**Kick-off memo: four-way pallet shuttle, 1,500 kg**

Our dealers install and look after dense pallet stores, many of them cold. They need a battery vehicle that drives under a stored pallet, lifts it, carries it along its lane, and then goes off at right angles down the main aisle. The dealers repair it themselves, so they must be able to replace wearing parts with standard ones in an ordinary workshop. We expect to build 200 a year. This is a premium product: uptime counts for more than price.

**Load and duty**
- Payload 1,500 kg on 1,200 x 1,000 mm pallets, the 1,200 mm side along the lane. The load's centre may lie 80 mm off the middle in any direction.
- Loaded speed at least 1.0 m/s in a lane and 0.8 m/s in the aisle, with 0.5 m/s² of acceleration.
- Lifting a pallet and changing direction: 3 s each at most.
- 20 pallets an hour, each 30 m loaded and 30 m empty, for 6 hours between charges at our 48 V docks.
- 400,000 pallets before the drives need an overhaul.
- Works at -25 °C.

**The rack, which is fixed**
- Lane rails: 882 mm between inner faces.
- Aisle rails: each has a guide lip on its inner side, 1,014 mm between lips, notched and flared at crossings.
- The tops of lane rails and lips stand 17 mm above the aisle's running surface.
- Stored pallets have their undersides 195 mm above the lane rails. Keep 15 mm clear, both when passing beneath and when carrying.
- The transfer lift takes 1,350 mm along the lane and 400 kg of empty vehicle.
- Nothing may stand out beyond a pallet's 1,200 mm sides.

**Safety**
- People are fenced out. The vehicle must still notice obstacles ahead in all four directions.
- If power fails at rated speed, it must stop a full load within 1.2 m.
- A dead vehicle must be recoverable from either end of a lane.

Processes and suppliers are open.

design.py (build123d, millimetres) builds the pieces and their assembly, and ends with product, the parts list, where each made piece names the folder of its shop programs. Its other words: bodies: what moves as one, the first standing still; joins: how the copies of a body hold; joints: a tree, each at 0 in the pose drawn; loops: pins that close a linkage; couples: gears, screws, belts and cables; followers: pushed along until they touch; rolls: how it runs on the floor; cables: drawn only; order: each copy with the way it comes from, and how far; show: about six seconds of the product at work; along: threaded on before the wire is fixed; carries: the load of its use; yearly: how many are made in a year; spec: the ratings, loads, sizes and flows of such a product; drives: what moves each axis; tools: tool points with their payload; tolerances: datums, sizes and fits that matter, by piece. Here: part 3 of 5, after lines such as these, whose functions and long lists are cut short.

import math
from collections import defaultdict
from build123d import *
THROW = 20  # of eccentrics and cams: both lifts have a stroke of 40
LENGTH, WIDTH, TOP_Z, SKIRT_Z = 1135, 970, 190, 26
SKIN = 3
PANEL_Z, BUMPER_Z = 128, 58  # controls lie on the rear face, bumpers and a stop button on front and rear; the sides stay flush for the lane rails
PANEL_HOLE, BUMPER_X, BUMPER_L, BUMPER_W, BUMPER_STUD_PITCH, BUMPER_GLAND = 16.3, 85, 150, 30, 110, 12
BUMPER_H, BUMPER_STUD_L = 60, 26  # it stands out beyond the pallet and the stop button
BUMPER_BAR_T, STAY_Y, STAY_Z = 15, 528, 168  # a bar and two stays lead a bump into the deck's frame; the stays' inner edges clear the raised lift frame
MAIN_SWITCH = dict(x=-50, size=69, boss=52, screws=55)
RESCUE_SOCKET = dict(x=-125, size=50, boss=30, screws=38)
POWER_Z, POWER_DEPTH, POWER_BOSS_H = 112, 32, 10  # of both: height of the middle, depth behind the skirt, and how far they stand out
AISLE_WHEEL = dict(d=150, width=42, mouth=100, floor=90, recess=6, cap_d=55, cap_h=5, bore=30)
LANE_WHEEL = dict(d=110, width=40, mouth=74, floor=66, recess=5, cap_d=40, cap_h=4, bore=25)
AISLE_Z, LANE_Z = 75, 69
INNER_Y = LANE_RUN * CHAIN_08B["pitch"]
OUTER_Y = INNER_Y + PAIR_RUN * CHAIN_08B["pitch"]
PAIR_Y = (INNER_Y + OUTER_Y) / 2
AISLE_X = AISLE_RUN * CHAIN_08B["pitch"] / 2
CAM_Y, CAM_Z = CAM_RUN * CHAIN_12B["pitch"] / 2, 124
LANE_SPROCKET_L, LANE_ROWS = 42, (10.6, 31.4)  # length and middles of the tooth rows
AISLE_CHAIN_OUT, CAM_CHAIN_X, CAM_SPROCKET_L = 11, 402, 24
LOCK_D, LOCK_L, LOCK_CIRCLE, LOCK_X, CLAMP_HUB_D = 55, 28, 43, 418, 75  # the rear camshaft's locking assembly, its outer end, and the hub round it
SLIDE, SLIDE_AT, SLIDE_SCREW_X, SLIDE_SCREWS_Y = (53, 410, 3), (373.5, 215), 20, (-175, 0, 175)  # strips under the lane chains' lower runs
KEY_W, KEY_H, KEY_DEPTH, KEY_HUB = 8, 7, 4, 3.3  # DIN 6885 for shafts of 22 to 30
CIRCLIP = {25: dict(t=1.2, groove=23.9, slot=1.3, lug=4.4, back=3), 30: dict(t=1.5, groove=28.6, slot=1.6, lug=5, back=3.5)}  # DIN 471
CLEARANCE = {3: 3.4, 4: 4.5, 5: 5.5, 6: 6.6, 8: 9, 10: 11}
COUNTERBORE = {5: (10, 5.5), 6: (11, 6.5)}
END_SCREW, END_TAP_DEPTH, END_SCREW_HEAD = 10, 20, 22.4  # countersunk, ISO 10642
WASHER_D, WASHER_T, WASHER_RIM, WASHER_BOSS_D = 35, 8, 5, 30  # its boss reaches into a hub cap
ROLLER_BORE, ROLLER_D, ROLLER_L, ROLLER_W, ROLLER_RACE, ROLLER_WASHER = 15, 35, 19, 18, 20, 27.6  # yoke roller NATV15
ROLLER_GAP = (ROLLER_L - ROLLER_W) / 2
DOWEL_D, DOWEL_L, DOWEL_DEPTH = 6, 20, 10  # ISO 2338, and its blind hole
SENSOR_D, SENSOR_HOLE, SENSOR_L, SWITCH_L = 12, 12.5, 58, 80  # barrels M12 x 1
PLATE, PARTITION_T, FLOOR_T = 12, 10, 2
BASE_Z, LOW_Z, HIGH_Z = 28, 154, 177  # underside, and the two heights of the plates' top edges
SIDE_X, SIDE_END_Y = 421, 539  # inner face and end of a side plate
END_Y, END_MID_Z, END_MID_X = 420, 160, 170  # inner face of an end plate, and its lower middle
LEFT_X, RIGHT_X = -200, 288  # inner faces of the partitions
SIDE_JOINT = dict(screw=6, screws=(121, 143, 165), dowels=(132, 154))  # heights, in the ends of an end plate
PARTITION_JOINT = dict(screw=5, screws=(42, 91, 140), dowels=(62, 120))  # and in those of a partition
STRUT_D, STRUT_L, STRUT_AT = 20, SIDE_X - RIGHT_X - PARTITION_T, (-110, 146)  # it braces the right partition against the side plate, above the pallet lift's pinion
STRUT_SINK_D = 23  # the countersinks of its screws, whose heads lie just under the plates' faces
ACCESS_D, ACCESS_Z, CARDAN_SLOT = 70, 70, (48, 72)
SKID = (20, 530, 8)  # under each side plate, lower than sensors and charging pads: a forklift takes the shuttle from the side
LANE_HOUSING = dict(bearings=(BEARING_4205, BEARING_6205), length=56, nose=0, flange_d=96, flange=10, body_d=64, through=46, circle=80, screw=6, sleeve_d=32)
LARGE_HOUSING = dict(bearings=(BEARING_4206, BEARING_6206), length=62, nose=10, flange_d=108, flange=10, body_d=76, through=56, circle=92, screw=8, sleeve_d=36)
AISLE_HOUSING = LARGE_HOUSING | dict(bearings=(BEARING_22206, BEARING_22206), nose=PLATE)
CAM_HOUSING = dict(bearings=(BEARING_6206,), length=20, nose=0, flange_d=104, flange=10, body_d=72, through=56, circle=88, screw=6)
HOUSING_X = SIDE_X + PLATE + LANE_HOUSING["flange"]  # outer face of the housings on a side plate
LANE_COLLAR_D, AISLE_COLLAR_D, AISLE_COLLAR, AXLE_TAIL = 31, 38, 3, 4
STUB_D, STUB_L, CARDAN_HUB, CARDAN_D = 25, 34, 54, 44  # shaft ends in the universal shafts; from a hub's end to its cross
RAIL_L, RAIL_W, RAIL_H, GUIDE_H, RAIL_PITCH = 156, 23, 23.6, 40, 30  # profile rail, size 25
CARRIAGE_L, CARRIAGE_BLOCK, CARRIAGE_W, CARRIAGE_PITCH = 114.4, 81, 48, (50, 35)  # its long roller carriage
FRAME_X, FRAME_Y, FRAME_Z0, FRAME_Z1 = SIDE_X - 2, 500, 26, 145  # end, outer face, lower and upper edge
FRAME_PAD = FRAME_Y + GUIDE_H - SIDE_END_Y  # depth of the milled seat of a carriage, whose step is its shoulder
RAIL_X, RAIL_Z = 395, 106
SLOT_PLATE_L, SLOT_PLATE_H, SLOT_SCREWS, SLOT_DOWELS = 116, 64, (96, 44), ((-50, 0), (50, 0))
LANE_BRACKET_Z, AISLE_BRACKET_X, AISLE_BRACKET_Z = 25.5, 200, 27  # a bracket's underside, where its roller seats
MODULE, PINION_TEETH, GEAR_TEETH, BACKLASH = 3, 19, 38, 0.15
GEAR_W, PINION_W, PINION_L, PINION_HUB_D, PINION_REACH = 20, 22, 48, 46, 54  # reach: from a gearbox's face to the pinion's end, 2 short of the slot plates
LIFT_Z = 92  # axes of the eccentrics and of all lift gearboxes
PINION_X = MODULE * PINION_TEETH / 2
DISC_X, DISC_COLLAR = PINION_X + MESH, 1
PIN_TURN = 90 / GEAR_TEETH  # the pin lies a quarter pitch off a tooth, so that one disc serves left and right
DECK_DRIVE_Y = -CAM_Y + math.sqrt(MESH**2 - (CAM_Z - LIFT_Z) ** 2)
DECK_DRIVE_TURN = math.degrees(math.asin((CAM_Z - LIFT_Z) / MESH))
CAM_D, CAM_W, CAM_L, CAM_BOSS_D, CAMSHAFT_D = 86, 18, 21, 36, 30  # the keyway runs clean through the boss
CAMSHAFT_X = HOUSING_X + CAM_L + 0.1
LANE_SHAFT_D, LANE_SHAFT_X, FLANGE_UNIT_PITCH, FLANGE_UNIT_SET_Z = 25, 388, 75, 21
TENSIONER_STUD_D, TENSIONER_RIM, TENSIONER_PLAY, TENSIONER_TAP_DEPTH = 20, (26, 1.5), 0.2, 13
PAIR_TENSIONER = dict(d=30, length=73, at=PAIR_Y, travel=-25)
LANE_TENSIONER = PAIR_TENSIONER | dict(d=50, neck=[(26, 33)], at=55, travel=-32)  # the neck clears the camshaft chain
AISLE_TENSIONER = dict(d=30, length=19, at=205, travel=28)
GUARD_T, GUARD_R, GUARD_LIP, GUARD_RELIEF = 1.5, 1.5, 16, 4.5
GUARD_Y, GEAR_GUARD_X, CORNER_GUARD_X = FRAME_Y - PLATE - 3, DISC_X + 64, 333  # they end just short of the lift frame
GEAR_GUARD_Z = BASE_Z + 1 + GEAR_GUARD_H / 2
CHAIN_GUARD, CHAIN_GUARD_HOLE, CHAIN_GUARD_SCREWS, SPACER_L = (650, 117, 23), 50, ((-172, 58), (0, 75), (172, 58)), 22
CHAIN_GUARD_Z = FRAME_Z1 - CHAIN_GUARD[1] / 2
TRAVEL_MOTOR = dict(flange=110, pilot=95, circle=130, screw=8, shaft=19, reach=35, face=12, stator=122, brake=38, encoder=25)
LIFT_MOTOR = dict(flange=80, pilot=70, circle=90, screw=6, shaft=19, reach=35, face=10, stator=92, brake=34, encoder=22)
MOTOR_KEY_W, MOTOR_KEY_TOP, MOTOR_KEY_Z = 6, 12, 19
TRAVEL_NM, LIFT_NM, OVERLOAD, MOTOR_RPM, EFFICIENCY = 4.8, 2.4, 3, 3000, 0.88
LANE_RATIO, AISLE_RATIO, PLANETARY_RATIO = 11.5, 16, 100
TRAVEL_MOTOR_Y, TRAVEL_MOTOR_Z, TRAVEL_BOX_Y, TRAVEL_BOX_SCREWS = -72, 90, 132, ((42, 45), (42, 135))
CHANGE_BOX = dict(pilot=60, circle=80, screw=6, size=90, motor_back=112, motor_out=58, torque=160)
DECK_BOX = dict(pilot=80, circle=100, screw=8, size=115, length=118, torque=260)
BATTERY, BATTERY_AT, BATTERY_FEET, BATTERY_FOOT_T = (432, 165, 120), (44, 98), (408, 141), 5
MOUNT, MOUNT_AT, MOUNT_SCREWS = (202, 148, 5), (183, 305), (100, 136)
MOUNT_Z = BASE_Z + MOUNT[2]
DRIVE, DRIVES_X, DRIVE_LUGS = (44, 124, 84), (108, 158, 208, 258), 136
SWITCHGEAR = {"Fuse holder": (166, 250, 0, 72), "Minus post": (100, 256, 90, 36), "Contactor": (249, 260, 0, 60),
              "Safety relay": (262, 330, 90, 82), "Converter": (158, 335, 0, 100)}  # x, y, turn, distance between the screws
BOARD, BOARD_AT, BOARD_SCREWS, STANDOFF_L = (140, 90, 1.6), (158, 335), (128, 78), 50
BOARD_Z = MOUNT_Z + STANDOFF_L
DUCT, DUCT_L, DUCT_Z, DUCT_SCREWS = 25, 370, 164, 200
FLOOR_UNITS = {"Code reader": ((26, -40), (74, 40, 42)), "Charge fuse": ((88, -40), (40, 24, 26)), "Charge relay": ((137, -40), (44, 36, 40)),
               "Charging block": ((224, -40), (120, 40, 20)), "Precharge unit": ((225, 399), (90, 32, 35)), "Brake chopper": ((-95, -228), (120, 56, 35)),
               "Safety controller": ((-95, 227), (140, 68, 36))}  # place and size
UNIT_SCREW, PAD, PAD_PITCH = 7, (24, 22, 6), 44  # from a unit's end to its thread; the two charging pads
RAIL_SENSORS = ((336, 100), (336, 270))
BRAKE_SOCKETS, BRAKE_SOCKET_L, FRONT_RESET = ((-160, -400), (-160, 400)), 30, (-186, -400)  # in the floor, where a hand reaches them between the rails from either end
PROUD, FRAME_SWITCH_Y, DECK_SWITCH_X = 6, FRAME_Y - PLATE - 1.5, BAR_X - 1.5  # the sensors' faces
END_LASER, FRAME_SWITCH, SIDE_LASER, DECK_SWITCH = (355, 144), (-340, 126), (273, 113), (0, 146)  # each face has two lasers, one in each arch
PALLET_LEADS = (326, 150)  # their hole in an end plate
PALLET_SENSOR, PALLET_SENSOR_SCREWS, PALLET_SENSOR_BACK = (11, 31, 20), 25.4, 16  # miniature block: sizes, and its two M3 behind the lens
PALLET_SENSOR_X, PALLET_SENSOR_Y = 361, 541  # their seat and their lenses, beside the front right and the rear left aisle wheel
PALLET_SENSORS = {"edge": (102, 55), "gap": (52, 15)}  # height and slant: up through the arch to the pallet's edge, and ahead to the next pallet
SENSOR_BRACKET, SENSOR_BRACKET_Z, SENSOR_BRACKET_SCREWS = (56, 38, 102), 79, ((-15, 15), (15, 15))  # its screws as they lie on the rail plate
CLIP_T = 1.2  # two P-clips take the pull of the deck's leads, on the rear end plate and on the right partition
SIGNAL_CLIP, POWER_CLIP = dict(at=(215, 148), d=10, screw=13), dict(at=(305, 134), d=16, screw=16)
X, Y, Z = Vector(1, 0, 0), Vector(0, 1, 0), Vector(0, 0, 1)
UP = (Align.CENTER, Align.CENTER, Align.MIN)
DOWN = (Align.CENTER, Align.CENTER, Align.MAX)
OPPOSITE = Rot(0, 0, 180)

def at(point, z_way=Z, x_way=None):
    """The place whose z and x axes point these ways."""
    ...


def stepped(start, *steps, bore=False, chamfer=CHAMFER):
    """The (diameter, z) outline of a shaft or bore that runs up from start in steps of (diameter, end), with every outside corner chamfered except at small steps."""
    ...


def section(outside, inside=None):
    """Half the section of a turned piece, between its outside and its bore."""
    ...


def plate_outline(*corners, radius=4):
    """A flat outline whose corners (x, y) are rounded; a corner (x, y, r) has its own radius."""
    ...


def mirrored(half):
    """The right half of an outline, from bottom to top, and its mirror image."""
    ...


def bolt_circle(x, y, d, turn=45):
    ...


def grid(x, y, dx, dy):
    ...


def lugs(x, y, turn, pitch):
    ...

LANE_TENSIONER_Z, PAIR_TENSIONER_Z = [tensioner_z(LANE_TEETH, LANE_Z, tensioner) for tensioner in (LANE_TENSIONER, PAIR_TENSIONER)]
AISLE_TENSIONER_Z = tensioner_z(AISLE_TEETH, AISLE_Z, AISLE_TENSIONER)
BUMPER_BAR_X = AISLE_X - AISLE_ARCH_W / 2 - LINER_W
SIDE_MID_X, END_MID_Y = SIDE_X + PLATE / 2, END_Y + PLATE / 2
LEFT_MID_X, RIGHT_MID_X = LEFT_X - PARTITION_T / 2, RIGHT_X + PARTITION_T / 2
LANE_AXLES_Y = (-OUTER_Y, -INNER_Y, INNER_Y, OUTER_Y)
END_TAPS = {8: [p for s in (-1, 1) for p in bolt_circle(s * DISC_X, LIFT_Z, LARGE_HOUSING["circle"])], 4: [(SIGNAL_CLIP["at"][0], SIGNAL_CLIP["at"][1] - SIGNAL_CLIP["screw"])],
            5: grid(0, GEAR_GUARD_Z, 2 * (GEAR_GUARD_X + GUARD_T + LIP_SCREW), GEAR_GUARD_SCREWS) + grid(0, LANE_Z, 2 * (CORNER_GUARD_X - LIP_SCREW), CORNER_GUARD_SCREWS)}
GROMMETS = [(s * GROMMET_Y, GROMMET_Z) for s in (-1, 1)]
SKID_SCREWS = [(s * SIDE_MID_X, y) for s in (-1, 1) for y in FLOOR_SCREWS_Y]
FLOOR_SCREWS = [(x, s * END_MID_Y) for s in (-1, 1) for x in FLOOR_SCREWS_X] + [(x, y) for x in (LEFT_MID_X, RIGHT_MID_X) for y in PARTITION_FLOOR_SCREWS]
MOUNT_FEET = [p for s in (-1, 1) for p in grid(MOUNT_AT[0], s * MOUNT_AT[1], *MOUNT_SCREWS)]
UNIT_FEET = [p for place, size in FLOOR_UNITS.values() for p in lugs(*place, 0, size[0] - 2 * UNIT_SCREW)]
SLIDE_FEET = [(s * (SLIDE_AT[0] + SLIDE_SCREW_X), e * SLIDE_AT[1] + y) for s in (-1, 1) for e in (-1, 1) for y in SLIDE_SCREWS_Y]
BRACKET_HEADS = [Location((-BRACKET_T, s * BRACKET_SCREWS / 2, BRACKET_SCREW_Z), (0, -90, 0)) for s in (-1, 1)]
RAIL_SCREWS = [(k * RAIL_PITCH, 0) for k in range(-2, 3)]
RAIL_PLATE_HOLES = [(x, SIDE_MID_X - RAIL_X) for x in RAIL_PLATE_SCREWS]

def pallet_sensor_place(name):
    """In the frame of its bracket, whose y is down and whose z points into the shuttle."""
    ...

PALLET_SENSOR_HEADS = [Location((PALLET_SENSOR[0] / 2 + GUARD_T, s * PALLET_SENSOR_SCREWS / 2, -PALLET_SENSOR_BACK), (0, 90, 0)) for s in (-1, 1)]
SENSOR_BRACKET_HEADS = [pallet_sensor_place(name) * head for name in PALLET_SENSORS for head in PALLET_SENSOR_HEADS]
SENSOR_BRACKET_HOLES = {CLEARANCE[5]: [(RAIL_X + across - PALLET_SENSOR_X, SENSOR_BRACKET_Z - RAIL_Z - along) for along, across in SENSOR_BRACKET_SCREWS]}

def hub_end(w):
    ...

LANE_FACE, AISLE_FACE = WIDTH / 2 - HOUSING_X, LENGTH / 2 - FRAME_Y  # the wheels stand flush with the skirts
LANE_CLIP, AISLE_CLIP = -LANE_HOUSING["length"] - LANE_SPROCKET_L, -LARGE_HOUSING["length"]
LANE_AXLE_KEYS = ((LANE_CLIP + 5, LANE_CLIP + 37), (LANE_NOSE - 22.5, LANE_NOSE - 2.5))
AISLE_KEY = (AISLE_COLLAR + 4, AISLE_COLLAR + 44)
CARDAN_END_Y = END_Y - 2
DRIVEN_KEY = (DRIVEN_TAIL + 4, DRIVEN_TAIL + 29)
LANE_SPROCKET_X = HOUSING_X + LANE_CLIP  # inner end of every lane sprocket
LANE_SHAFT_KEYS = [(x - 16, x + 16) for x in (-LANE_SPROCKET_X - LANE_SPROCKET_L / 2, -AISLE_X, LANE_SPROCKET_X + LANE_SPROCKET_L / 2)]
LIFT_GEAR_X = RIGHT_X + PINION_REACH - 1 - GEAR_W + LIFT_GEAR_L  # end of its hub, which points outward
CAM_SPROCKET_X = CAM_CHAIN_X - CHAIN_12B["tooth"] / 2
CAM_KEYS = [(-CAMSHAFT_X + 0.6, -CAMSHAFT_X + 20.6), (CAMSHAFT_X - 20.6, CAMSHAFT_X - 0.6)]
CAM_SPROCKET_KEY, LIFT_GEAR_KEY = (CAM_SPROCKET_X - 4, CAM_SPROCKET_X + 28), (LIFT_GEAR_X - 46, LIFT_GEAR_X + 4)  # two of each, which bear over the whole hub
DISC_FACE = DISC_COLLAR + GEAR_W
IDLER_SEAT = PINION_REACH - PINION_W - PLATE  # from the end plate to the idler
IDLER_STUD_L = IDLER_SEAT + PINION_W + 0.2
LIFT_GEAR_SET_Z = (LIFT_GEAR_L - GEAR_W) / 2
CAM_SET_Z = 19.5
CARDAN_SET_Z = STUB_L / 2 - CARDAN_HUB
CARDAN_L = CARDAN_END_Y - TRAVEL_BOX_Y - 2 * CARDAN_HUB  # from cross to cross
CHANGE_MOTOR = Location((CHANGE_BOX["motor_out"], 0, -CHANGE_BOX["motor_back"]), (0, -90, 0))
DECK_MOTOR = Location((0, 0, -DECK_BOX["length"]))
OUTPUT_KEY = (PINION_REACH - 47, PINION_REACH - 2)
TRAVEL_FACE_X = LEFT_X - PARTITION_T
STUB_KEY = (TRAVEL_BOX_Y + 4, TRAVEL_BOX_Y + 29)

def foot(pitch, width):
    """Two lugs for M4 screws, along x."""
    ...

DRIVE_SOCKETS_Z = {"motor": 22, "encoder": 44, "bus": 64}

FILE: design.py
def make_servo_drive():
    """Along x, with its sockets at the +x end."""
    width, length, height = DRIVE
    with BuildPart() as drive:
        extrude(foot(DRIVE_LUGS, 20), 4)
        Box(length, width, height, align=UP)
        with Locations((length / 2 - 8, 0, height)):
            Hole(2, 8)
        with Locations((-8, width / 2, 8)), GridLocations(10, 0, 10, 1):
            Box(5, 16, height, align=UP, mode=Mode.SUBTRACT)  # fins
        for z in DRIVE_SOCKETS_Z.values():
            with Locations((length / 2, 0, z)):
                Box(3, 30, 14)
    return drive.part


def make_busbar():
    """Two insulated poles that plug onto the four drives."""
    with BuildPart() as busbar:
        Box(DRIVES_X[-1] - DRIVES_X[0] + 56, 16, 10, align=UP)
        with Locations(*[(x - MOUNT_AT[0], 0) for x in DRIVES_X]):
            Hole(CLEARANCE[4] / 2)
    return busbar.part


def make_fuse_holder():
    with BuildPart() as holder:
        extrude(foot(SWITCHGEAR["Fuse holder"][3], 16), 4)
        Box(60, 24, 22, align=UP)
        with GridLocations(42, 0, 2, 1):
            Cylinder(7, 30, align=UP)
    return holder.part

def make_minus_post():
    with BuildPart() as post:
        extrude(foot(SWITCHGEAR["Minus post"][3], 16), 4)
        Box(26, 26, 30, align=UP)
    return post.part


def make_contactor():
    with BuildPart() as contactor:
        extrude(foot(SWITCHGEAR["Contactor"][3], 18), 4)
        Cylinder(24, 54, align=UP)
        with GridLocations(28, 0, 2, 1):
            Cylinder(7, 64, align=UP)
    return contactor.part


def make_safety_relay():
    with BuildPart() as relay:
        extrude(foot(SWITCHGEAR["Safety relay"][3], 16), 4)
        Box(72, 22.5, 62, align=UP)
        Box(44, 22.5, 70, align=UP)
    return relay.part


def make_converter():
    with BuildPart() as converter:
        extrude(foot(SWITCHGEAR["Converter"][3], 30), 4)
        Box(88, 56, 30, align=UP)
        with Locations((0, 0, 24)), GridLocations(0, 8, 1, 6):
            Box(88, 4, 6, align=UP, mode=Mode.SUBTRACT)
    return converter.part


def make_floor_unit(name):
    """A case with two threads in its underside."""
    _, size = FLOOR_UNITS[name]
    with BuildPart() as unit:
        Box(*size, align=UP)
        fillet(unit.edges().filter_by(Axis.Z), 3)
        with GridLocations(size[0] - 2 * UNIT_SCREW, 0, 2, 1):
            Cylinder(2.5, 10, align=UP, mode=Mode.SUBTRACT)
    return unit.part


def make_code_reader():
    with BuildPart() as reader:
        add(make_floor_unit("Code reader"))
        Cylinder(15, 3, align=UP, mode=Mode.SUBTRACT)  # its window
    return reader.part


def make_charging_block():
    with BuildPart() as block:
        add(make_floor_unit("Charging block"))
        with GridLocations(PAD_PITCH, 0, 2, 1):
            Box(*PAD, align=DOWN)
    return block.part


def make_pallet_sensor():
    """It looks along +z from z = 0; its lead leaves the +y end."""
    with BuildPart() as sensor:
        Box(*PALLET_SENSOR, align=DOWN)
        with GridLocations(0, 10, 1, 2):
            Hole(3.5, 0.5)  # lenses
        with Locations(*PALLET_SENSOR_HEADS):
            Hole(1.5)
    return sensor.part


def make_sensor(length):
    """A threaded barrel with its face on z = 0."""
    with BuildPart() as sensor:
        revolve(section([(8, -length), (8, 6 - length), (SENSOR_D, 6 - length), (SENSOR_D, -1), (SENSOR_D - 2, 0)]), Axis.Z)
    return sensor.part


def make_duct():
    """Along x, with its back on z = 0."""
    with BuildPart() as duct:
        Box(DUCT_L, DUCT, DUCT, align=UP)
        with Locations((0, 0, 1.5)):
            Box(DUCT_L, DUCT - 3, DUCT, align=UP, mode=Mode.SUBTRACT)
        with Locations((0, 0, 7)), GridLocations(20, 0, 18, 1):
            Box(6, DUCT, DUCT, align=UP, mode=Mode.SUBTRACT)
        with GridLocations(DUCT_SCREWS, 0, 2, 1):
            Hole(CLEARANCE[4] / 2)
    return duct.part


def make_grommet(d, bore, wall):
    with BuildPart() as grommet:
        half, lip = wall / 2, round(1.14 * d)
        revolve(section([(lip, -half - 1.5), (lip, -half), (d, -half), (d, half), (lip, half), (lip, half + 1.5)], [(bore, -half - 1.5), (bore, half + 1.5)]), Axis.Z)
    return grommet.part


def make_cable_clip(size):
    """The leads run along y; the screw lies on +x."""
    r = size["d"] / 2
    with BuildPart() as clip:
        with BuildSketch(Plane.XZ):
            Rectangle(size["screw"] + 5, 2 * CLIP_T, align=(Align.MIN, Align.MIN))
            with Locations((0, r + CLIP_T)):
                Circle(r + CLIP_T - 0.05)
                Circle(r, mode=Mode.SUBTRACT)
        extrude(amount=5, both=True)
        with Locations((size["screw"], 0)):
            Hole(2.2)
    return clip.part


PANEL_DEPTH = 28


def panel_body(front, depth=PANEL_DEPTH):
    """A control for a 16 mm hole: it seats on z = 0, and its contacts lie behind the nut."""
    with BuildPart() as body:
        revolve(section([(15, -depth), (15, -12), (16, -12), (16, 0), *front]), Axis.Z)
    return body.part


def make_stop_button_body():
    with BuildPart() as body:
        add(panel_body([(20, 0), (20, 5)]))
        with Locations((0, 0, 5)):
            Hole(6.55, 10)
    return body.part


def make_stop_button_head():
    with BuildPart() as head:
        revolve(section([(13, -1), (13, 13), (30, 13), (30, 27)]), Axis.Z)
        fillet(head.edges().group_by(Axis.Z)[-1], 7)
    return head.part


def make_reset_button_body():
    with BuildPart() as body:
        add(panel_body([(18, 0), (18, 1.2), (16.4, 2)]))
        with Locations((0, 0, 2)):
            Hole(6.05, 5.1)
    return body.part


def make_reset_button_head():
    with BuildPart() as head:
        revolve(section(stepped(-0.5, (12, 2.3), chamfer=0.25)), Axis.Z)
    return head.part


def power_body(unit):
    """It is screwed to the back of the skirt, whose outer face is z = 0, and its boss looks through."""
    with BuildPart() as body:
        with BuildSketch(Plane.XY.offset(-SKIN)):
            RectangleRounded(unit["size"], unit["size"], 4)
        extrude(amount=-POWER_DEPTH)
        with Locations((0, 0, -SKIN)):
            Cylinder(unit["boss"] / 2, SKIN + POWER_BOSS_H, align=UP)
            with GridLocations(unit["screws"], unit["screws"], 2, 2):
                Hole(2.5, 10)
        chamfer(body.edges().group_by(Axis.Z)[-1], 1.5)
    return body.part


def make_main_switch_body():
    with BuildPart() as body:
        add(power_body(MAIN_SWITCH))
        with Locations((0, 0, POWER_BOSS_H)):
            Hole(7.05, 20)
    return body.part


def make_main_switch_knob():
    with BuildPart() as knob:
        with Locations((0, 0, POWER_BOSS_H + 0.1)):
            Cylinder(7, 20, align=DOWN)
            Cylinder(22, 4, align=UP)
            Box(10, 42, 18, align=UP)
        fillet(knob.edges().group_by(Axis.Z)[-1], 2)
        with Locations(Location((0, 12, POWER_BOSS_H + 10), (0, 90, 0))):
            Hole(3.5)  # for a padlock
    return knob.part


def make_rescue_socket():
    """With its cap on."""
    return power_body(RESCUE_SOCKET)


def make_status_lamp():
    return panel_body([(20, 0), (20, 5), (18, 8), (12, 9)], 36)


def make_antenna():
    return panel_body([(46, 0), (46, 8), (40, 14)])


def make_bumper():
    """A rubber switching strip along x, on an aluminium foot with two studs and a gland for its leads, which pass through skirt and bar."""
    with BuildPart() as bumper:
        extrude(Plane.YZ * plate_outline(*mirrored([(BUMPER_W / 2, 0, 0), (BUMPER_W / 2, BUMPER_H, 13)])), BUMPER_L / 2, both=True)
        with GridLocations(BUMPER_STUD_PITCH, 0, 2, 1):
            Cylinder(3, BUMPER_STUD_L, align=DOWN)
        Cylinder(BUMPER_GLAND / 2, SKIN + BUMPER_BAR_T + 1, align=DOWN)
    return bumper.part


# ---- Layout: where each copy stands, what carries it, how it moves, and when it goes in

places, bodies = defaultdict(list), defaultdict(list, chassis=[])
joins, joints, couples, loops, followers, drives, order = [], [], [], [], [], [], []
ENDS = {"front": -1, "rear": 1}
FLIP = Rot(180, 0, 0)
RESET = "Reset button body", "Panel nut", 2.5  # with its nut and its travel


def fit(piece, place, body="chassis"):
    places[piece].append(place)
    bodies[body].append(copy := f"{piece}-{len(places[piece])}")
    return copy


def lift(z):
    return Pos(0, 0, z)


def axis(place):
    return Plane(place).z_dir


def put(copies, *moves, aside=None):
    """One step of the order; the moves lead from its place outward. aside: the copies that are slid out of the way meanwhile."""
    step = {"put": [copies] if isinstance(copies, str) else list(copies), **({"aside": aside} if aside else {})}
    if len(moves) == 1:
        return step | {"from": moves[0].normalized(), "travel": moves[0].length}
    return step | {"path": list(moves)} if moves else step


def group(name, steps, *moves):
    return [{"group": name, "steps": steps}, put("@" + name, *moves)]


def bolt(piece, seats, body="chassis", sunk=0):
    """Screws on parallel seats, as one step. Every screw and stud is set with medium threadlocker, which is not listed as a join"""
    return put([fit(piece, seat, body) for seat in seats], axis(seats[0]) * (int(piece.rpartition("x")[2]) + sunk + 2))


def seats(place, points, z=0):
    return [place * Pos(x, y, z) for x, y in points]


def hinge(name, on, place, way=None, moves=None, **more):
    joints.append({"name": name, "type": "hinge", "on": on, "moves": moves or name, "at": place.position, "axis": way or axis(place), **more})


def slide(name, on, moves, place, way, span, **more):
    joints.append({"name": name, "type": "slide", "on": on, "moves": moves, "at": place.position, "axis": way, "range": span, **more})


def couple(follower, driver, between, **more):
    couples.append({"follows": follower, "drive": driver, "between": between, **more})


def fit_key(place, d, span, body, aside=None):
    return put(fit(f"Key 8x7x{span[1] - span[0]:.0f}", place * Location((d / 2 - KEY_DEPTH, 0, sum(span) / 2), (0, 90, 0)), body), Plane(place).x_dir * 8, aside=aside)


def fit_circlip(d, place, shaft, body):
    clip = fit(f"Circlip {d}", place * lift(-CIRCLIP[d]["t"]), body)
    joins.append([clip, shaft, "snap"])  # spread with pliers, it springs into its groove
    return put(clip, -axis(place) * 8)


def fit_end_screw(place, body):
    return [put(fit("End washer", place, body), axis(place) * 8), bolt("Countersunk screw M10x25", [place * lift(WASHER_T)], body)]


def fit_set_screw(place, z, r, length, body):
    return bolt(f"Set screw M6x{length}", [place * Location((r + length, 0, z), (0, 90, 0))], body)


def fit_dowels(plate, mouths, body="chassis"):
    """Pressed into a plate until they are flush with these mouths."""
    dowels = [fit("Dowel", mouth * lift(-DOWEL_L), body) for mouth in mouths]
    joins.extend([dowel, plate, "press"] for dowel in dowels)
    return put(dowels, axis(mouths[0]) * (DOWEL_L + 2))


def fit_housing(piece, h, place, fixed, turning):
    """A housing with its bearings pressed in by their outer rings, and the sleeve between them: its steps, and the inner rings."""
    housing = fit(piece, place, fixed)
    steps, rings = [put(housing)], []
    for b, way in zip(h["bearings"], (1, -1)):
        seat = place * lift(-b["width"] if way > 0 else -h["length"])
        outer, inner = fit(f"Bearing {b['name']} outer ring", seat, fixed), fit(f"Bearing {b['name']} inner ring", seat, turning)
        joins.append([outer, housing, "press"])
        if way < 0:
            steps.append(put(fit(piece.replace("housing", "sleeve"), seat * lift(b["width"]), turning), -axis(place) * 50))
        steps.append(put([outer, inner], axis(place) * way * 20))
        rings.append(inner)
    return steps, rings


def housing_screws(h, place, body="chassis"):
    return bolt("Screw M8x20" if h["nose"] else "Screw M6x12", seats(place, bolt_circle(0, 0, h["circle"]), -h["nose"] or -COUNTERBORE[6][1]), body, 0 if h["nose"] else 7)


def fit_journal(piece, place, rings, body, travel):
    shaft = fit(piece, place, body)
    joins.extend([ring, shaft, "press"] for ring in rings)
    return shaft, put(shaft, axis(place) * travel)


def fit_roller(kind, place, body, name):
    """A yoke roller on its pin, which is screwed in. Gives the ring and the steps."""
    pin, inner, ring = fit("Guide pin" if kind == "Guide roller" else "Roller pin", place, body), fit(f"{kind} inner ring", place, body), fit(f"{kind} ring", place, name)
    hinge(name, body, place * lift(ROLLER_L / 2))
    return ring, group(name, [put(pin), put([inner, ring], -axis(place) * 36)], axis(place) * 17)


def fit_guide_roller(place, body, name):
    steps = [put(fit("Roller bracket", place, body)), *fit_roller("Guide roller", place * FLIP, body, name)[1]]
    return [*group(name + " bracket", steps, -Plane(place).x_dir * 20), bolt("Screw M8x25", [place * head for head in BRACKET_HEADS], body)]


def fit_plug(piece, place, plate):
    plug = fit(piece, place)
    joins.append([plug, plate, "press"])
    order.append(put(plug, axis(place) * 15))


def key_up(place):
    return at(place.position, axis(place), Z)


def fit_motor(kind, place, name):
    hinge(name, "chassis", place)
    return [fit(f"{kind} stator", place), fit(f"{kind} rotor", key_up(place), name), fit(f"{kind} brake", place), fit(f"{kind} encoder", place)]


def motor_screws(piece, m, place, rotor):
    """Four round the flange, and the set screw on the shaft's key."""
    grub = fit("Set screw M5x5", key_up(place) * Location((MOTOR_KEY_TOP + 5, 0, MOTOR_KEY_Z), (0, 90, 0)), rotor)
    return [bolt(piece, [seat]) for seat in seats(place * FLIP, bolt_circle(0, 0, m["circle"]), m["face"])] + [put(grub, Z * 50)]


def fit_wheel(kind, w, place, axle, body):
    """place: the wheel's outer face."""
    core, tyre = fit(f"{kind} wheel core", place, body), fit(f"{kind} tyre", place, body)
    cap = fit(f"{kind} hub cap", key_up(place) * lift(-w["recess"]), body)
    joins.extend([[tyre, core, "press"], [core, axle, "press"], [cap, core, "press"]])
    steps = group(f"{body} with tyre", [put(core), put(tyre, axis(place) * 45)], axis(place) * 60)
    return tyre, steps + fit_end_screw(place * lift(hub_end(w)), body) + [put(cap, axis(place) * 10)]


def fit_chain(piece, point, toward, body="chassis"):
    chain = fit(piece, at(point, toward.cross(Z), toward), body)
    return chain, {"put": [chain], "in_place": "wound"}  # laid on open and closed by its connecting link


def fit_sensor(piece, place, proud, wall=PLATE, length=SENSOR_L):
    """Clamped in a wall between two nuts; its face stands proud of the wall."""
    out = axis(place)
    sensor, front, back = fit(piece, place), fit("Sensor nut", place * lift(-proud)), fit("Sensor nut", place * lift(-proud - wall - 4))
    return [*group(sensor + " with nut", [put(sensor), put(front, out * (proud + 2))], out * (length - proud + 2)), put(back, -out * (length - proud - wall + 2))]


def fit_control(name, piece, nut, travel, place, wall, body):
    """A button, lamp or antenna in a 16 mm hole, with its nut behind the wall."""
    parts = [fit(piece, place, body)]
    if travel:
        parts.append(fit(piece.replace("body", "head"), place, f"{name} button"))
        slide(f"{name} button", body, f"{name} button", place, -axis(place), [0, travel])
    return [put(parts, axis(place) * 40), put(fit(nut, place * lift(-wall - 4), body), -axis(place) * 36)]


def lay_out_chassis():
    """The lower dowel locates each joint; once it is screwed, the reamer passes through both plates together, and the upper dowel is driven in."""
    ends = [fit("End plate", at((0, e * END_MID_Y, 0), -Y, X)) for e in (-1, 1)]
    partitions = [fit(f"{side} partition", at((x, 0, 0), X, Y)) for side, x in (("Left", LEFT_MID_X), ("Right", RIGHT_MID_X))]
    sides = [fit("Side plate", at((s * SIDE_MID_X, 0, 0), X, Y)) for s in (-1, 1)]
    order.append(put(partitions))
    for plate, e in zip(ends, ENDS.values()):
        mouths = lambda heights: [at((x, e * (END_Y + PLATE), z), Y * e) for x in (LEFT_MID_X, RIGHT_MID_X) for z in heights]
        steps = [put(plate), fit_dowels(plate, mouths(PARTITION_JOINT["dowels"][:1]))]
        order.extend([*group(plate + " with dowels", steps, Y * e * 30), bolt("Button screw M5x25", mouths(PARTITION_JOINT["screws"])), fit_dowels(plate, mouths(PARTITION_JOINT["dowels"][1:]))])
    strut_screw = lambda x, way: bolt("Countersunk screw M10x25", [at((x, *STRUT_AT), way) * lift((END_SCREW_HEAD - STRUT_SINK_D) / 2)])
    order.extend([put(fit("Chassis strut", at((RIGHT_X + PARTITION_T, *STRUT_AT), X)), X * 20), strut_screw(RIGHT_X, -X)])
    for plate, s, side in zip(sides, (-1, 1), ("left", "right")):
        mouths = lambda heights: [at((s * (SIDE_X + PLATE), e * END_MID_Y, z), X * s) for e in (-1, 1) for z in heights]
        steps = [put(plate), fit_dowels(plate, mouths(SIDE_JOINT["dowels"][:1]))]
        for end, e in ENDS.items():
            steps += fit_guide_roller(at((s * SIDE_X, e * PAIR_Y, LANE_BRACKET_Z), Z, X * s), "chassis", f"{side} {end} lane guide roller")
        order.extend([*group(plate + " with rollers", steps, X * s * 30), bolt("Screw M6x25", mouths(SIDE_JOINT["screws"])), fit_dowels(plate, mouths(SIDE_JOINT["dowels"][1:]))])
    order.append(strut_screw(SIDE_X + PLATE, X))


def lay_out_lane_axles():
    """The keys of the inner axles point down, so that their teeth meet the chains' rollers."""
    for s, side in ((-1, "left"), (1, "right")):
        for y in LANE_AXLES_Y:
            inner = abs(y) == INNER_Y
            body = f"{side} {'front' if y < 0 else 'rear'} {'inner' if inner else 'outer'} lane wheel"
            place = at((s * HOUSING_X, y, LANE_Z), X * s, -Z if inner else Z)
            hinge(body, "chassis", place, -X)
            steps, rings = fit_housing("Lane housing", LANE_HOUSING, place, "chassis", body)
            axle, step = fit_journal("Lane axle", place, rings, body, 110)
            steps += [step, *[fit_key(place, 25, key, body) for key in LANE_AXLE_KEYS]]
            seat = place * lift(LANE_CLIP) if inner or y < 0 else place * lift(LANE_CLIP + LANE_SPROCKET_L) * FLIP
            wheel = fit("Double sprocket" if inner else "Single sprocket", seat, body)
            order.extend([put(wheel, -Z * 120), *group(f"{body} axle", steps, X * s * 110), housing_screws(LANE_HOUSING, place), fit_circlip(25, place * lift(LANE_CLIP), axle, body)])
            lane_wheels[s, y] = body, place, axle, wheel


def lay_out_travel_drive():
    face = at((TRAVEL_FACE_X, 0, 0), X, Y)
    motor = at((LEFT_X, TRAVEL_MOTOR_Y, TRAVEL_MOTOR_Z), -X, -Y)
    shaft = at((0, 0, LANE_Z), X, Z)
    sleeve, hollow = fit("Travel gearbox input", key_up(motor), "travel rotor"), fit("Travel gearbox lane output", shaft * lift(TRAVEL_FACE_X), "lane shaft")
    box, keys = [fit("Travel gearbox case", face), sleeve, hollow], []
    hinge("lane travel", "chassis", shaft, -X, "lane shaft")
    for end, e in ENDS.items():
        body, place = f"{end} aisle output", at((-AISLE_X, 0, AISLE_Z), Y * e, Z)
        box.append(fit("Travel gearbox aisle output", place, body))
        keys.append(fit_key(place, STUB_D, STUB_KEY, body))
        hinge(f"{end} aisle travel", "chassis", place * lift(TRAVEL_BOX_Y), Y, body)
        couple(f"{end} aisle travel", "lane travel", [box[-1], hollow], ratio=LANE_RATIO / AISLE_RATIO, unit=True)
    parts = fit_motor("Travel motor", motor, "travel rotor")
    couple("travel rotor", "lane travel", [sleeve, hollow], ratio=-LANE_RATIO, unit=True)
    torque = TRAVEL_NM * LANE_RATIO * EFFICIENCY
    drives.append({"joint": "lane travel", "by": parts[:2], "rated": round(torque), "peak": round(OVERLOAD * torque), "speed": round(6 * MOTOR_RPM / LANE_RATIO), "brake": True})
    order.extend([put(box, -X * 6, Z * 170), bolt("Screw M8x20", seats(face, TRAVEL_BOX_SCREWS, PARTITION_T)), put(parts, X * 40, Z * 170),
                  *motor_screws("Screw M8x40", TRAVEL_MOTOR, motor, "travel rotor"), *keys])
    bar = fit("Lane shaft", shaft, "lane shaft")
    unit = at((RIGHT_X + PARTITION_T, 0, LANE_Z), X, Y)
    ring = fit("Flange bearing inner ring", shaft * lift(RIGHT_X + PARTITION_T), "lane shaft")
    order.extend([*group("lane shaft", [put(bar), fit_key(shaft, LANE_SHAFT_D, LANE_SHAFT_KEYS[1], "lane shaft")], -X * 840),
                  put([fit("Flange bearing housing", unit), ring], X * 92, Z * 150), bolt("Screw M8x20", seats(unit, lugs(0, 0, 0, FLANGE_UNIT_PITCH), 10)),
                  fit_set_screw(shaft, RIGHT_X + PARTITION_T + FLANGE_UNIT_SET_Z, LANE_SHAFT_D / 2, 6, "lane shaft")])
    for s, key in ((-1, LANE_SHAFT_KEYS[0]), (1, LANE_SHAFT_KEYS[2])):
        seat = at((s * LANE_SPROCKET_X, 0, LANE_Z), X * s, Z)
        lane_drivers[s] = fit("Double sprocket", seat, "lane shaft")
        order.extend([fit_key(shaft, LANE_SHAFT_D, key, "lane shaft"), put(lane_drivers[s], X * s * 100),
                      fit_set_screw(seat, LANE_SPROCKET_L / 2, LANE_SHAFT_D / 2 + KEY_H - KEY_DEPTH, 8, "lane shaft")])
        fit_plug("Access plug", at((s * (SIDE_X + PLATE), 0, ACCESS_Z), X * s), f"Side plate-{1 if s < 0 else 2}")


def mesh_turn(z_way, toward, teeth, phase):
    """The x axis of a gear that has a tooth this part of a pitch past the line to its neighbour."""
    return toward.rotate(Axis((0, 0, 0), z_way), phase * 360 / teeth)


def fit_lift_gearmotor(name, kind, face, turn, mount, sockets):
    """Gearbox and motor on their face; turn: the pinion's x axis. Gives the steps of the gearbox and the pinion, the motor's parts and its place, and the pinion."""
    body, rotor, out = f"{name} pinion", f"{name} rotor", at(face.position, axis(face), turn)
    motor = at((face * mount).position, axis(face * mount), sockets)
    sleeve, output = fit(f"{kind} gearbox input", key_up(motor), rotor), fit(f"{kind} gearbox output", out, body)
    parts = fit_motor("Lift motor", motor, rotor)
    hinge(body, "chassis", face)
    couple(rotor, body, [sleeve, output], ratio=PLANETARY_RATIO, unit=True)
    pinion = fit("Pinion", out * lift(PINION_REACH - PINION_L), body)
    box_steps = [put([fit(f"{kind} gearbox case", face), sleeve, output]), fit_key(out, STUB_D, OUTPUT_KEY, body), put(pinion, axis(face) * 45), *fit_end_screw(out * lift(PINION_REACH), body)]
    return box_steps, parts, motor, pinion


def lift_drive(joint, parts, box):
    """Motor or gearbox, whichever is weaker, sets the rating; the servo drive limits the peak to what the gearbox bears."""
    spur = GEAR_TEETH / PINION_TEETH
    torque = min(LIFT_NM * PLANETARY_RATIO * EFFICIENCY, box["torque"]) * spur * 0.97
    drives.append({"joint": joint, "by": parts[:2], "rated": round(torque), "peak": round(1.5 * torque), "speed": 6 * MOTOR_RPM / PLANETARY_RATIO / spur, "brake": True})


def lay_out_wheel_change(end, e):
    """Pinion and idler turn the two eccentric discs in opposite senses; their rollers lie level at mid-stroke."""
    out, name = Y * e, f"{end} wheel change"
    face = at((PINION_X, e * END_Y, LIFT_Z), out, -X)
    steps, parts, motor, pinion = fit_lift_gearmotor(name, "Angle", face, mesh_turn(out, X, PINION_TEETH, 0.75), CHANGE_MOTOR, -out)
    unit = [*steps[:2], put(parts, -X * 40), *motor_screws("Screw M6x20", LIFT_MOTOR, motor, f"{name} rotor")]
    gearmotor = [*group(f"{name} gearmotor", unit, -out * 58, Z * 170), bolt("Screw M6x20", seats(face, bolt_circle(0, 0, CHANGE_BOX["circle"]), PLATE)), *steps[2:]]
    stud_place = at((-PINION_X, e * (END_Y + PLATE), LIFT_Z), out, mesh_turn(out, X, PINION_TEETH, 0.25))
    body = f"{name} idler"
    idler, bush = fit("Idler", stud_place * lift(IDLER_SEAT), body), fit("Idler bush", stud_place * lift(IDLER_SEAT + 1), body)
    joins.append([bush, idler, "press"])
    hinge(body, "chassis", stud_place * lift(IDLER_SEAT))
    couple(body, f"{name} pinion", [idler, pinion], ratio=-1)
    order.extend([*group(body, [put(idler), put(bush, out * 25), put(fit("Idler stud", stud_place), -out * 50)], out * 60),
                  put(fit("End washer", stud_place * lift(IDLER_STUD_L)), out * 8), bolt("Countersunk screw M10x80", [stud_place * lift(IDLER_STUD_L + WASHER_T)]),
                  put(fit("Flange nut M10", stud_place * lift(-PLATE) * FLIP), -out * 22), *gearmotor])
    for s, side in ((1, "right"), (-1, "left")):
        body = f"{end} {side} eccentric"
        place = at((s * DISC_X, e * (END_Y + PLATE + LARGE_HOUSING["flange"] + LARGE_HOUSING["nose"]), LIFT_Z), out, X * s)
        steps, rings = fit_housing("Large housing", LARGE_HOUSING, place, "chassis", body)
        disc, step = fit_journal("Eccentric disc", place * Rot(0, 0, -PIN_TURN), rings, body, 70)
        pin = place * Pos(THROW, 0, DISC_FACE)
        order.extend([*group(f"{body} housing", steps, out * 70), housing_screws(LARGE_HOUSING, place), step, fit_circlip(30, place * lift(AISLE_CLIP), disc, body),
                      *fit_roller("Cam roller", pin, body, f"{body} roller")[1]])
        loops.append({"between": [f"{end} frame", f"{body} roller"], "type": "slot", "at": (pin * lift(ROLLER_GAP + PLATE / 2)).position, "axis": out, "along": X})
        if s > 0:
            hinge(body, "chassis", place, range=[-90, 90])
            couple(f"{name} pinion", body, [pinion, disc], ratio=-GEAR_TEETH / PINION_TEETH)
            lift_drive(body, parts, CHANGE_BOX)
        else:
            hinge(body, "chassis", place)
            couple(body, f"{name} idler", [disc, idler], ratio=-PINION_TEETH / GEAR_TEETH)


def lay_out_pallet_lift():
    """The lobes of the four cams point down."""
    toward = Vector(0, -CAM_Y - DECK_DRIVE_Y, CAM_Z - LIFT_Z).normalized()
    gear_phase = (90 - DECK_DRIVE_TURN) * GEAR_TEETH / 360
    face = at((RIGHT_X, DECK_DRIVE_Y, LIFT_Z), X, -toward)
    steps, parts, motor, pinion = fit_lift_gearmotor("pallet lift", "Straight", face, mesh_turn(X, toward, PINION_TEETH, (0.5 + gear_phase) % 1), DECK_MOTOR, -Y)
    order.extend([*group("pallet lift gearbox", steps, -X * 68, Z * 170), *[bolt("Screw M8x20", [seat]) for seat in seats(face, bolt_circle(0, 0, DECK_BOX["circle"]), PARTITION_T)],
                  put(parts, -X * 36, Z * 170), *motor_screws("Screw M6x20", LIFT_MOTOR, motor, "pallet lift rotor")])
    sprockets = []
    for end, e in ENDS.items():
        body, line = f"{end} camshaft", at((0, e * CAM_Y, CAM_Z), X, -Z)
        hinge(body, "chassis", line, X, **({"range": [0, 180]} if e < 0 else {}))
        shaft = fit("Camshaft", line if e < 0 else line * FLIP, body)  # turned end for end, it is plain under the locking assembly
        middle = at((RIGHT_X + PARTITION_T + CAM_HOUSING["flange"], e * CAM_Y, CAM_Z), X, -toward if e < 0 else Y)
        steps, rings = fit_housing("Camshaft housing", CAM_HOUSING, middle, "chassis", body)
        order.extend([*group(f"{body} middle bearing", steps, X * (50 if e < 0 else 15), Z * 130), housing_screws(CAM_HOUSING, middle), put(shaft, -X * 950)])
        if e < 0:
            gear, wheel = fit("Lift gear", line * lift(LIFT_GEAR_X) * FLIP, body), fit("Camshaft sprocket", line * lift(CAM_SPROCKET_X), body)
            couple("pallet lift pinion", body, [pinion, gear], ratio=-GEAR_TEETH / PINION_TEETH)
            lift_drive(body, parts, DECK_BOX)
            order.extend([put(gear, X * 36, Z * 140, aside={shaft: -X * 110}), put(wheel, Z * 130, aside={shaft: -X * 70})])
            for span, aside in ((LIFT_GEAR_KEY, {gear: X * 46, wheel: X * 12}), (CAM_SPROCKET_KEY, {wheel: -X * 30})):
                order.extend(fit_key(side, CAMSHAFT_D, span, body, aside) for side in (line, line * OPPOSITE))
            order.extend(fit_set_screw(line, x, CAMSHAFT_D / 2 + KEY_H - KEY_DEPTH, 8, body) for x in (LIFT_GEAR_X - LIFT_GEAR_SET_Z, CAM_SPROCKET_X + CAM_SET_Z))
        else:
            seat = line * lift(LOCK_X) * FLIP
            wheel, lock = fit("Clamp sprocket", seat, body), fit("Locking assembly", seat, body)
            joins.extend([[lock, shaft, "clamp"], [lock, wheel, "clamp"]])  # slackened, it lets the rear cams be set in phase as the chain wears
            order.extend([{"group": "clamp sprocket", "steps": [put(wheel), put(lock, -X * 32)]}, put("@clamp sprocket", Z * 130, aside={shaft: -X * 85})])
        sprockets.append(wheel)
        for s in (-1, 1):
            place = at((s * HOUSING_X, e * CAM_Y, CAM_Z), X * s, -Z)
            steps, more = fit_housing("Camshaft housing", CAM_HOUSING, place, "chassis", body)
            rings += more
            cams[s, e] = fit("Cam", place, body)
            order.extend([*group(f"{body} bearing {s:+}", steps, X * s * 45), housing_screws(CAM_HOUSING, place), fit_key(line, CAMSHAFT_D, CAM_KEYS[s > 0], body),
                          put(cams[s, e], X * s * 25), *fit_end_screw(place * lift(CAMSHAFT_X - HOUSING_X), body)])
    return sprockets


def fit_tensioner(kind, place, body, name, *moves):
    """Its screw passes through the plate's slot from behind."""
    stud, roller = fit("Aisle tensioner stud" if kind == "Aisle" else "Lane tensioner stud", place, body), fit(f"{kind} tensioner roller", place * lift(TENSIONER_PLAY), name)
    hinge(name, body, place * lift(TENSIONER_PLAY))
    back = place * lift(-PLATE) * FLIP
    return [*group(name, [put(stud), put(roller, -axis(place) * 80)], *moves), put(fit("Large washer", back, body), axis(back) * 5), bolt("Screw M8x25", [back * lift(2)], body)]


def lay_out_chains(cam_sprockets):
    for s in (-1, 1):
        for e in (-1, 1):
            (inner, *_, middle), (outer, *_, last) = lane_wheels[s, e * INNER_Y], lane_wheels[s, e * OUTER_Y]
            long_x, pair_x = [s * (LANE_SPROCKET_X + row) for row in LANE_ROWS[::e]]
            long, first = fit_chain("Lane chain", (long_x, 0, LANE_Z), Y * e)
            pair, second = fit_chain("Pair chain", (pair_x, e * OUTER_Y, LANE_Z), -Y * e)
            couple(inner, "lane travel", [middle, lane_drivers[s]], belt=long)
            couple(outer, inner, [last, middle], belt=pair)
            order.extend([first, second])
            for kind, tensioner, z, moves in (("Lane", LANE_TENSIONER, LANE_TENSIONER_Z, [Z * 80]), ("Pair", PAIR_TENSIONER, PAIR_TENSIONER_Z, [-Y * e * 25, Z * 80])):
                place = at((s * SIDE_X, e * tensioner["at"], z), -X * s)
                order.extend(fit_tensioner(kind, place, "chassis", inner.replace("inner lane wheel", f"{kind.lower()} tensioner"), *moves))
    chain, step = fit_chain("Camshaft chain", (CAM_CHAIN_X, -CAM_Y, CAM_Z), Y)
    couple("rear camshaft", "front camshaft", cam_sprockets[::-1], belt=chain)
    order.append(step)  # the load keeps its upper run taut, so it needs no tensioner


def lay_out_guards():
    for e in (-1, 1):
        for s in (-1, 1):
            corner = at((s * CORNER_GUARD_X, e * GUARD_Y, LANE_Z), -Y * e, X * s)
            gear = at((s * (GEAR_GUARD_X + GUARD_T), e * (END_Y + PLATE), GEAR_GUARD_Z), Y * e, X * s)
            order.append(put([fit("Corner guard", corner), fit("Gear guard", gear)], Y * e * 60))
        order.append(bolt("Button screw M5x8", [at((x, e * (END_Y + PLATE + GUARD_T), z), Y * e) for x, z in END_TAPS[5]]))


def lay_out_universal_shaft(end, e, wheel):
    """Two crosses and a sliding spline lead from the gearbox to the left wheel of a frame."""
    out, name, first = Y * e, f"{end} universal shaft", f"{end} aisle output"
    near, far = [Vector(-AISLE_X, e * y, AISLE_Z) for y in (TRAVEL_BOX_Y + CARDAN_HUB, CARDAN_END_Y - CARDAN_HUB)]
    hubs = at(near, out, Z), at(far, -out, Z)
    parts = [fit("Universal shaft hub", hubs[0], first), fit("Universal shaft cross", hubs[0], f"{name} inner cross"), fit("Universal shaft sleeve", at(near, -out, X), f"{name} sleeve"),
             fit("Universal shaft spline", at(far, out, X), f"{name} spline"), fit("Universal shaft cross", hubs[1], f"{name} outer cross"), fit("Universal shaft hub", hubs[1], wheel)]
    hinge(f"{name} inner cross", first, hubs[0], Z)
    hinge(f"{name} sleeve", f"{name} inner cross", hubs[0], X)
    slide(f"{name} spline", f"{name} sleeve", f"{name} spline", at((near + far) / 2), out, [0, math.hypot(CARDAN_L, THROW) - CARDAN_L])
    hinge(f"{name} outer cross", f"{name} spline", hubs[1], X)
    loops.extend({"between": [f"{name} outer cross", wheel], "at": far + Z * s * 16, "axis": Z} for s in (-1, 1))
    order.append(put(parts, out * 310))
    return [fit_set_screw(hub, CARDAN_SET_Z, STUB_D / 2 + KEY_H - KEY_DEPTH, 6, body) for hub, body in zip(hubs, (first, wheel))]

def lay_out_lift_frame(end, e):
    out, body = Y * e, f"{end} frame"
    slide(f"{end} wheel change", "chassis", body, at((0, e * (FRAME_Y + GUIDE_H / 2), RAIL_Z)), Z, [-THROW, THROW])
    middle = at((0, e * (FRAME_Y - PLATE / 2), 0), -out, X * e)
    frame = fit("Lift frame", middle, body)
    steps, wheels, closing, sprockets = [put(frame)], [], [], []
    for s, side in ((-1, "left"), (1, "right")):
        plate = at((s * DISC_X, e * (FRAME_Y - PLATE), LIFT_Z), -out, X)
        dowels = [fit("Dowel", seat, body) for seat in seats(plate, SLOT_DOWELS, PLATE - DOWEL_L)]
        joins.extend([dowel, frame, "press"] for dowel in dowels)
        foot = at((s * RAIL_X, e * SIDE_END_Y, RAIL_Z), out, Z * e * s)
        guide = foot * FLIP
        rail = [put(fit("Rail plate", foot)), put(fit("Guide rail", guide), -out * 15), bolt("Screw M6x25", seats(guide, RAIL_SCREWS, RAIL_H - 9), sunk=9)]
        steps += [put(dowels[0], -out * 12), put(fit("Slot plate", plate, body), -out * 15), bolt("Screw M6x16", seats(plate, grid(0, 0, *SLOT_SCREWS), PLATE - COUNTERBORE[6][1]), body),
                  put(dowels[1], -out * (DOWEL_L + 2)),  # the second dowel is driven in once the reamer has passed through slot plate and frame together
                  put(fit("Guide carriage", guide, body), out * 15),
                  bolt("Screw M6x12", seats(guide, grid(0, 0, *CARRIAGE_PITCH), GUIDE_H + PLATE - FRAME_PAD - COUNTERBORE[6][1]), body, 7),
                  *fit_guide_roller(at((s * AISLE_BRACKET_X, e * (FRAME_Y - PLATE), AISLE_BRACKET_Z), Z, out), body, f"{end} {side} aisle guide roller")]
        # Each rail slides into its carriage from above and is screwed last, so that the carriage lines it up
        closing += [*group(f"{end} {side} rail", rail, Z * 160), bolt("Screw M6x16", seats(foot, RAIL_PLATE_HOLES, PLATE - COUNTERBORE[6][1]), sunk=7)]
        steps += fit_tensioner("Aisle", at((s * AISLE_TENSIONER["at"], e * FRAME_Y, AISLE_TENSIONER_Z), out), body, f"{end} {side} aisle tensioner", out * 25)
        wheel, place = f"{end} {side} aisle wheel", at((s * AISLE_X, e * FRAME_Y, AISLE_Z), out, Z)
        hinge(wheel, body, place, Y)
        unit, rings = fit_housing("Aisle housing", AISLE_HOUSING, place, body, wheel)
        axle, step = fit_journal("Driven aisle axle" if s < 0 else "Aisle axle", place, rings, wheel, 120)
        unit += [step, fit_circlip(30, place * lift(AISLE_CLIP), axle, wheel), fit_key(place, 30, AISLE_KEY, wheel)]
        if s < 0:
            unit.append(fit_key(place, STUB_D, DRIVEN_KEY, wheel))
            closing += lay_out_universal_shaft(end, e, wheel)
        back = place * lift(-2 * AISLE_HOUSING["nose"] - AISLE_HOUSING["flange"]) * FLIP
        sprockets.append(fit("Aisle sprocket", place * lift(AISLE_COLLAR), wheel))
        joins.append([sprockets[-1], axle, "press"])
        steps += [*group(f"{wheel} axle", unit, -out * 70), housing_screws(AISLE_HOUSING, back, body), put(sprockets[-1], out * 55)]
        tyre, more = fit_wheel("Aisle", AISLE_WHEEL, place * lift(AISLE_FACE), axle, wheel)
        carrying.append([wheel, tyre])
        wheels += more
    chain, step = fit_chain("Aisle chain", (-AISLE_X, e * (FRAME_Y + AISLE_CHAIN_OUT), AISLE_Z), X, body)
    couple(f"{end} right aisle wheel", f"{end} left aisle wheel", sprockets[::-1], belt=chain)
    posts = [at((x, e * FRAME_Y, z), out) for x, z in CHAIN_GUARD_SCREWS]
    guard = at((0, e * (FRAME_Y + SPACER_L + GUARD_T), CHAIN_GUARD_Z), -out, X * e)
    steps += [step, put([fit("Spacer", post, body) for post in posts], out * 25), put(fit("Chain guard", guard, body), out * 60),
              bolt("Button screw M5x30", [post * lift(SPACER_L + GUARD_T) for post in posts], body)]
    # The wheels are pressed on at the bench, with an anvil under each axle's tail, so that the bearings take none of the force
    order.extend([*group(body, steps + wheels, out * 170), *closing])


def lay_out_lane_wheels():
    """A bolt in the axle's end draws each one on, so that the bearings take none of the force."""
    for body, place, axle, _ in lane_wheels.values():
        order.extend(fit_wheel("Lane", LANE_WHEEL, place * lift(LANE_FACE), axle, body)[1])


def lay_out_pallet_sensors():
    for end, e in ENDS.items():
        place = at((-e * PALLET_SENSOR_X, e * (SIDE_END_Y + PLATE + GUARD_T), SENSOR_BRACKET_Z), -Y * e, -X * e)
        steps = [put(fit("Sensor bracket", place)), put([fit(f"Pallet {name} sensor", place * pallet_sensor_place(name)) for name in PALLET_SENSORS], X * e * 10),
                 bolt("Button screw M3x6", [place * head for head in SENSOR_BRACKET_HEADS])]
        order.extend([*group(f"{end} pallet sensors", steps, Y * e * 45), bolt("Button screw M5x8", [seat * FLIP for seat in seats(place, SENSOR_BRACKET_HOLES[CLEARANCE[5]])])])


def lay_out_sensors():
    for e in (-1, 1):
        for s in (-1, 1):
            order.extend(fit_sensor("Obstacle laser", at((s * END_LASER[0], e * (END_Y + PLATE + PROUD), END_LASER[1]), Y * e), PROUD))
            order.extend(fit_sensor("Obstacle laser", at((s * (SIDE_X + PLATE + PROUD), e * SIDE_LASER[0], SIDE_LASER[1]), X * s), PROUD))
        order.append(put(fit("Sensor grommet", at((-e * PALLET_LEADS[0], e * END_MID_Y, PALLET_LEADS[1]), Y)), Y * e * 16))
        fit_plug("Blanking plug", at((e * PALLET_LEADS[0], e * (END_Y + PLATE), PALLET_LEADS[1]), Y * e), f"End plate-{1 if e < 0 else 2}")
        order.extend(fit_sensor("Frame switch", at((FRAME_SWITCH[0], e * FRAME_SWITCH_Y, FRAME_SWITCH[1]), Y * e), FRAME_SWITCH_Y - END_Y - PLATE, length=SWITCH_L))
    order.extend(fit_sensor("Deck switch", at((DECK_SWITCH_X, *DECK_SWITCH), X), DECK_SWITCH_X - SIDE_X - PLATE))
    fit_plug("Blanking plug", at((-SIDE_X - PLATE, *DECK_SWITCH), -X), "Side plate-1")
    for piece, size, place in (("Cable clip", SIGNAL_CLIP, at((SIGNAL_CLIP["at"][0], END_Y, SIGNAL_CLIP["at"][1]), -Y, -Z)),
                               ("Power cable clip", POWER_CLIP, at((RIGHT_X, *POWER_CLIP["at"]), -X, -Z))):
        order.extend([put(fit(piece, place), axis(place) * 15), bolt("Screw M4x8", [place * Pos(size["screw"], 0, 2 * CLIP_T)])])
    for x, way in ((LEFT_MID_X, -X), (RIGHT_MID_X, X)):
        order.append(put([fit("Grommet", at((x, y, z), X)) for y, z in GROMMETS], way * 16))


def lay_out_electrics():
    """The floor is fitted out on the bench and goes in from below; the battery goes in and comes out from above."""
    under = lambda points, z=0: [at((x, y, BASE_Z - FLOOR_T - z), -Z) for x, y in points]
    floor, feet = fit("Floor", lift(BASE_Z - FLOOR_T)), grid(*BATTERY_AT, *BATTERY_FEET)
    nuts = [fit("Clinch nut", seat) for seat in under(feet)]
    joins.extend([nut, floor, "press"] for nut in nuts)
    strips = [fit("Chain slide", at((s * SLIDE_AT[0], e * SLIDE_AT[1], BASE_Z), Z, X * s)) for s in (-1, 1) for e in (-1, 1)]
    bench = [put(floor), put(nuts, -Z * 5), put(strips, Z * 10), bolt("Button screw M5x12", under(SLIDE_FEET)),
             put([fit("Lock nut", Pos(x, y, BASE_Z + SLIDE[2])) for x, y in SLIDE_FEET], Z * 10)]
    steps = [put(fit("Drive plate", Pos(MOUNT_AT[0], -MOUNT_AT[1], BASE_Z))), put([fit("Servo drive", at((x, -MOUNT_AT[1], MOUNT_Z), Z, Y)) for x in DRIVES_X], Z * 20),
             bolt("Screw M4x8", [Pos(*p, MOUNT_Z + 4) for x in DRIVES_X for p in lugs(x, -MOUNT_AT[1], 90, DRIVE_LUGS)])]
    busbar = fit("Busbar", Pos(MOUNT_AT[0], DRIVE[1] / 2 - MOUNT_AT[1] - 8, MOUNT_Z + DRIVE[2]))
    screws = bolt("Screw M4x16", [places["Busbar"][0] * Pos(x - MOUNT_AT[0], 0, 10) for x in DRIVES_X])
    bench += group("drives", [*steps, put(busbar, Z * 10), screws], Z * 20)
    board = fit("Controller board", Pos(*BOARD_AT, BOARD_Z))
    steps = [put(fit("Switchgear plate", Pos(*MOUNT_AT, BASE_Z))), put([fit(name, Pos(x, y, MOUNT_Z) * Rot(0, 0, turn)) for name, (x, y, turn, _) in SWITCHGEAR.items()], Z * 20),
             bolt("Screw M4x8", [Pos(*p, MOUNT_Z + 4) for unit in SWITCHGEAR.values() for p in lugs(*unit)]),
             put([fit("Standoff", Pos(*p, MOUNT_Z)) for p in grid(*BOARD_AT, *BOARD_SCREWS)], Z * 8), put(board, Z * 30),
             bolt("Button screw M3x6", [Pos(*p, BOARD_Z + BOARD[2]) for p in grid(*BOARD_AT, *BOARD_SCREWS)])]
    bench += [*group("switchgear", steps, Z * 20), put([fit(name, Pos(*place, BASE_Z)) for name, (place, _) in FLOOR_UNITS.items()], Z * 20),
              bolt("Button screw M5x8", under(MOUNT_FEET + UNIT_FEET))]
    for piece, points, length in (("Rail sensor", RAIL_SENSORS, SENSOR_L), ("Brake socket", BRAKE_SOCKETS, BRAKE_SOCKET_L)):
        for place in under(points, PROUD):
            bench += fit_sensor(piece, place, PROUD, FLOOR_T, length)
    bench += fit_control("front reset", *RESET, *under([FRONT_RESET]), FLOOR_T, "chassis")
    order.extend([*group("floor", bench, -Z * 130), bolt("Button screw M5x10", under(FLOOR_SCREWS)),
                  put([fit("Skid", Pos(s * SIDE_MID_X, 0, BASE_Z - FLOOR_T)) for s in (-1, 1)], -Z * 10), bolt("Screw M5x12", under(SKID_SCREWS, SKID[2] - COUNTERBORE[5][1]), sunk=6)])
    for x, way in ((LEFT_X, X), (RIGHT_X, -X)):
        place = at((x, 0, DUCT_Z), way, Y)
        order.extend([put(fit("Cable duct", place), Z * 40), bolt("Screw M4x8", seats(place, lugs(0, 0, 0, DUCT_SCREWS), 1.5), sunk=DUCT - 2)])
    order.extend([put(fit("Battery", Pos(*BATTERY_AT, BASE_Z)), Z * 170), bolt("Screw M6x12", [Pos(x, y, BASE_Z + BATTERY_FOOT_T) for x, y in feet])])


def lay_out_cover(cover):
    """The skin's liners and corner posts, welded and ground flush."""
    steps = []
    for x_way, z_way, half, length in ((X, Y, LENGTH / 2, WIDTH / 2), (Y, X, WIDTH / 2, LENGTH / 2)):
        for s in (-1, 1):
            for t in (-1, 1):
                piece, along = ("Aisle arch liner", AISLE_X) if x_way == X else ("Lane arch liner", PAIR_Y)
                liner = fit(piece, at(z_way * s * (half - SKIN) + x_way * t * along, -z_way * s, Z.cross(-z_way * s)), "deck")
                joins.append([liner, cover, "weld"])  # stitched from inside
                steps.append(put(liner, -z_way * s * 20))
    for k, (s, t) in enumerate(((1, 1), (-1, 1), (-1, -1), (1, -1))):
        post = fit("Corner post", Pos(s * WIDTH / 2, t * LENGTH / 2, SKIRT_Z) * Rot(0, 0, 90 * k), "deck")
        joins.append([post, cover, "weld"])
        steps.append(put(post, Vector(s, t) * 15))
    return steps


def lay_out_bumper_bar(cover, beam, e):
    """The stays are welded to the liners, the cover and this end's outer cross beam, and the bar between them to the skirt."""
    liners = [f"Aisle arch liner-{k}" for k, place in enumerate(places["Aisle arch liner"], 1) if place.position.Y * e > 0]
    stays = [fit("Bumper stay", at((s * (BUMPER_BAR_X + PLATE / 2), 0, 0), X * e, Y * e), "deck") for s in (-1, 1)]
    bar = fit("Bumper bar", at((0, e * (LENGTH / 2 - SKIN), BUMPER_Z), -Y * e, X), "deck")
    joins.append([bar, cover, "weld"])
    for stay, liner in zip(stays, liners):
        joins.extend([[stay, other, "weld"] for other in (cover, beam, liner, bar)] + [[bar, liner, "weld"]])
    return [put(stays, -Z * 170), put(bar, -Z * 50)]
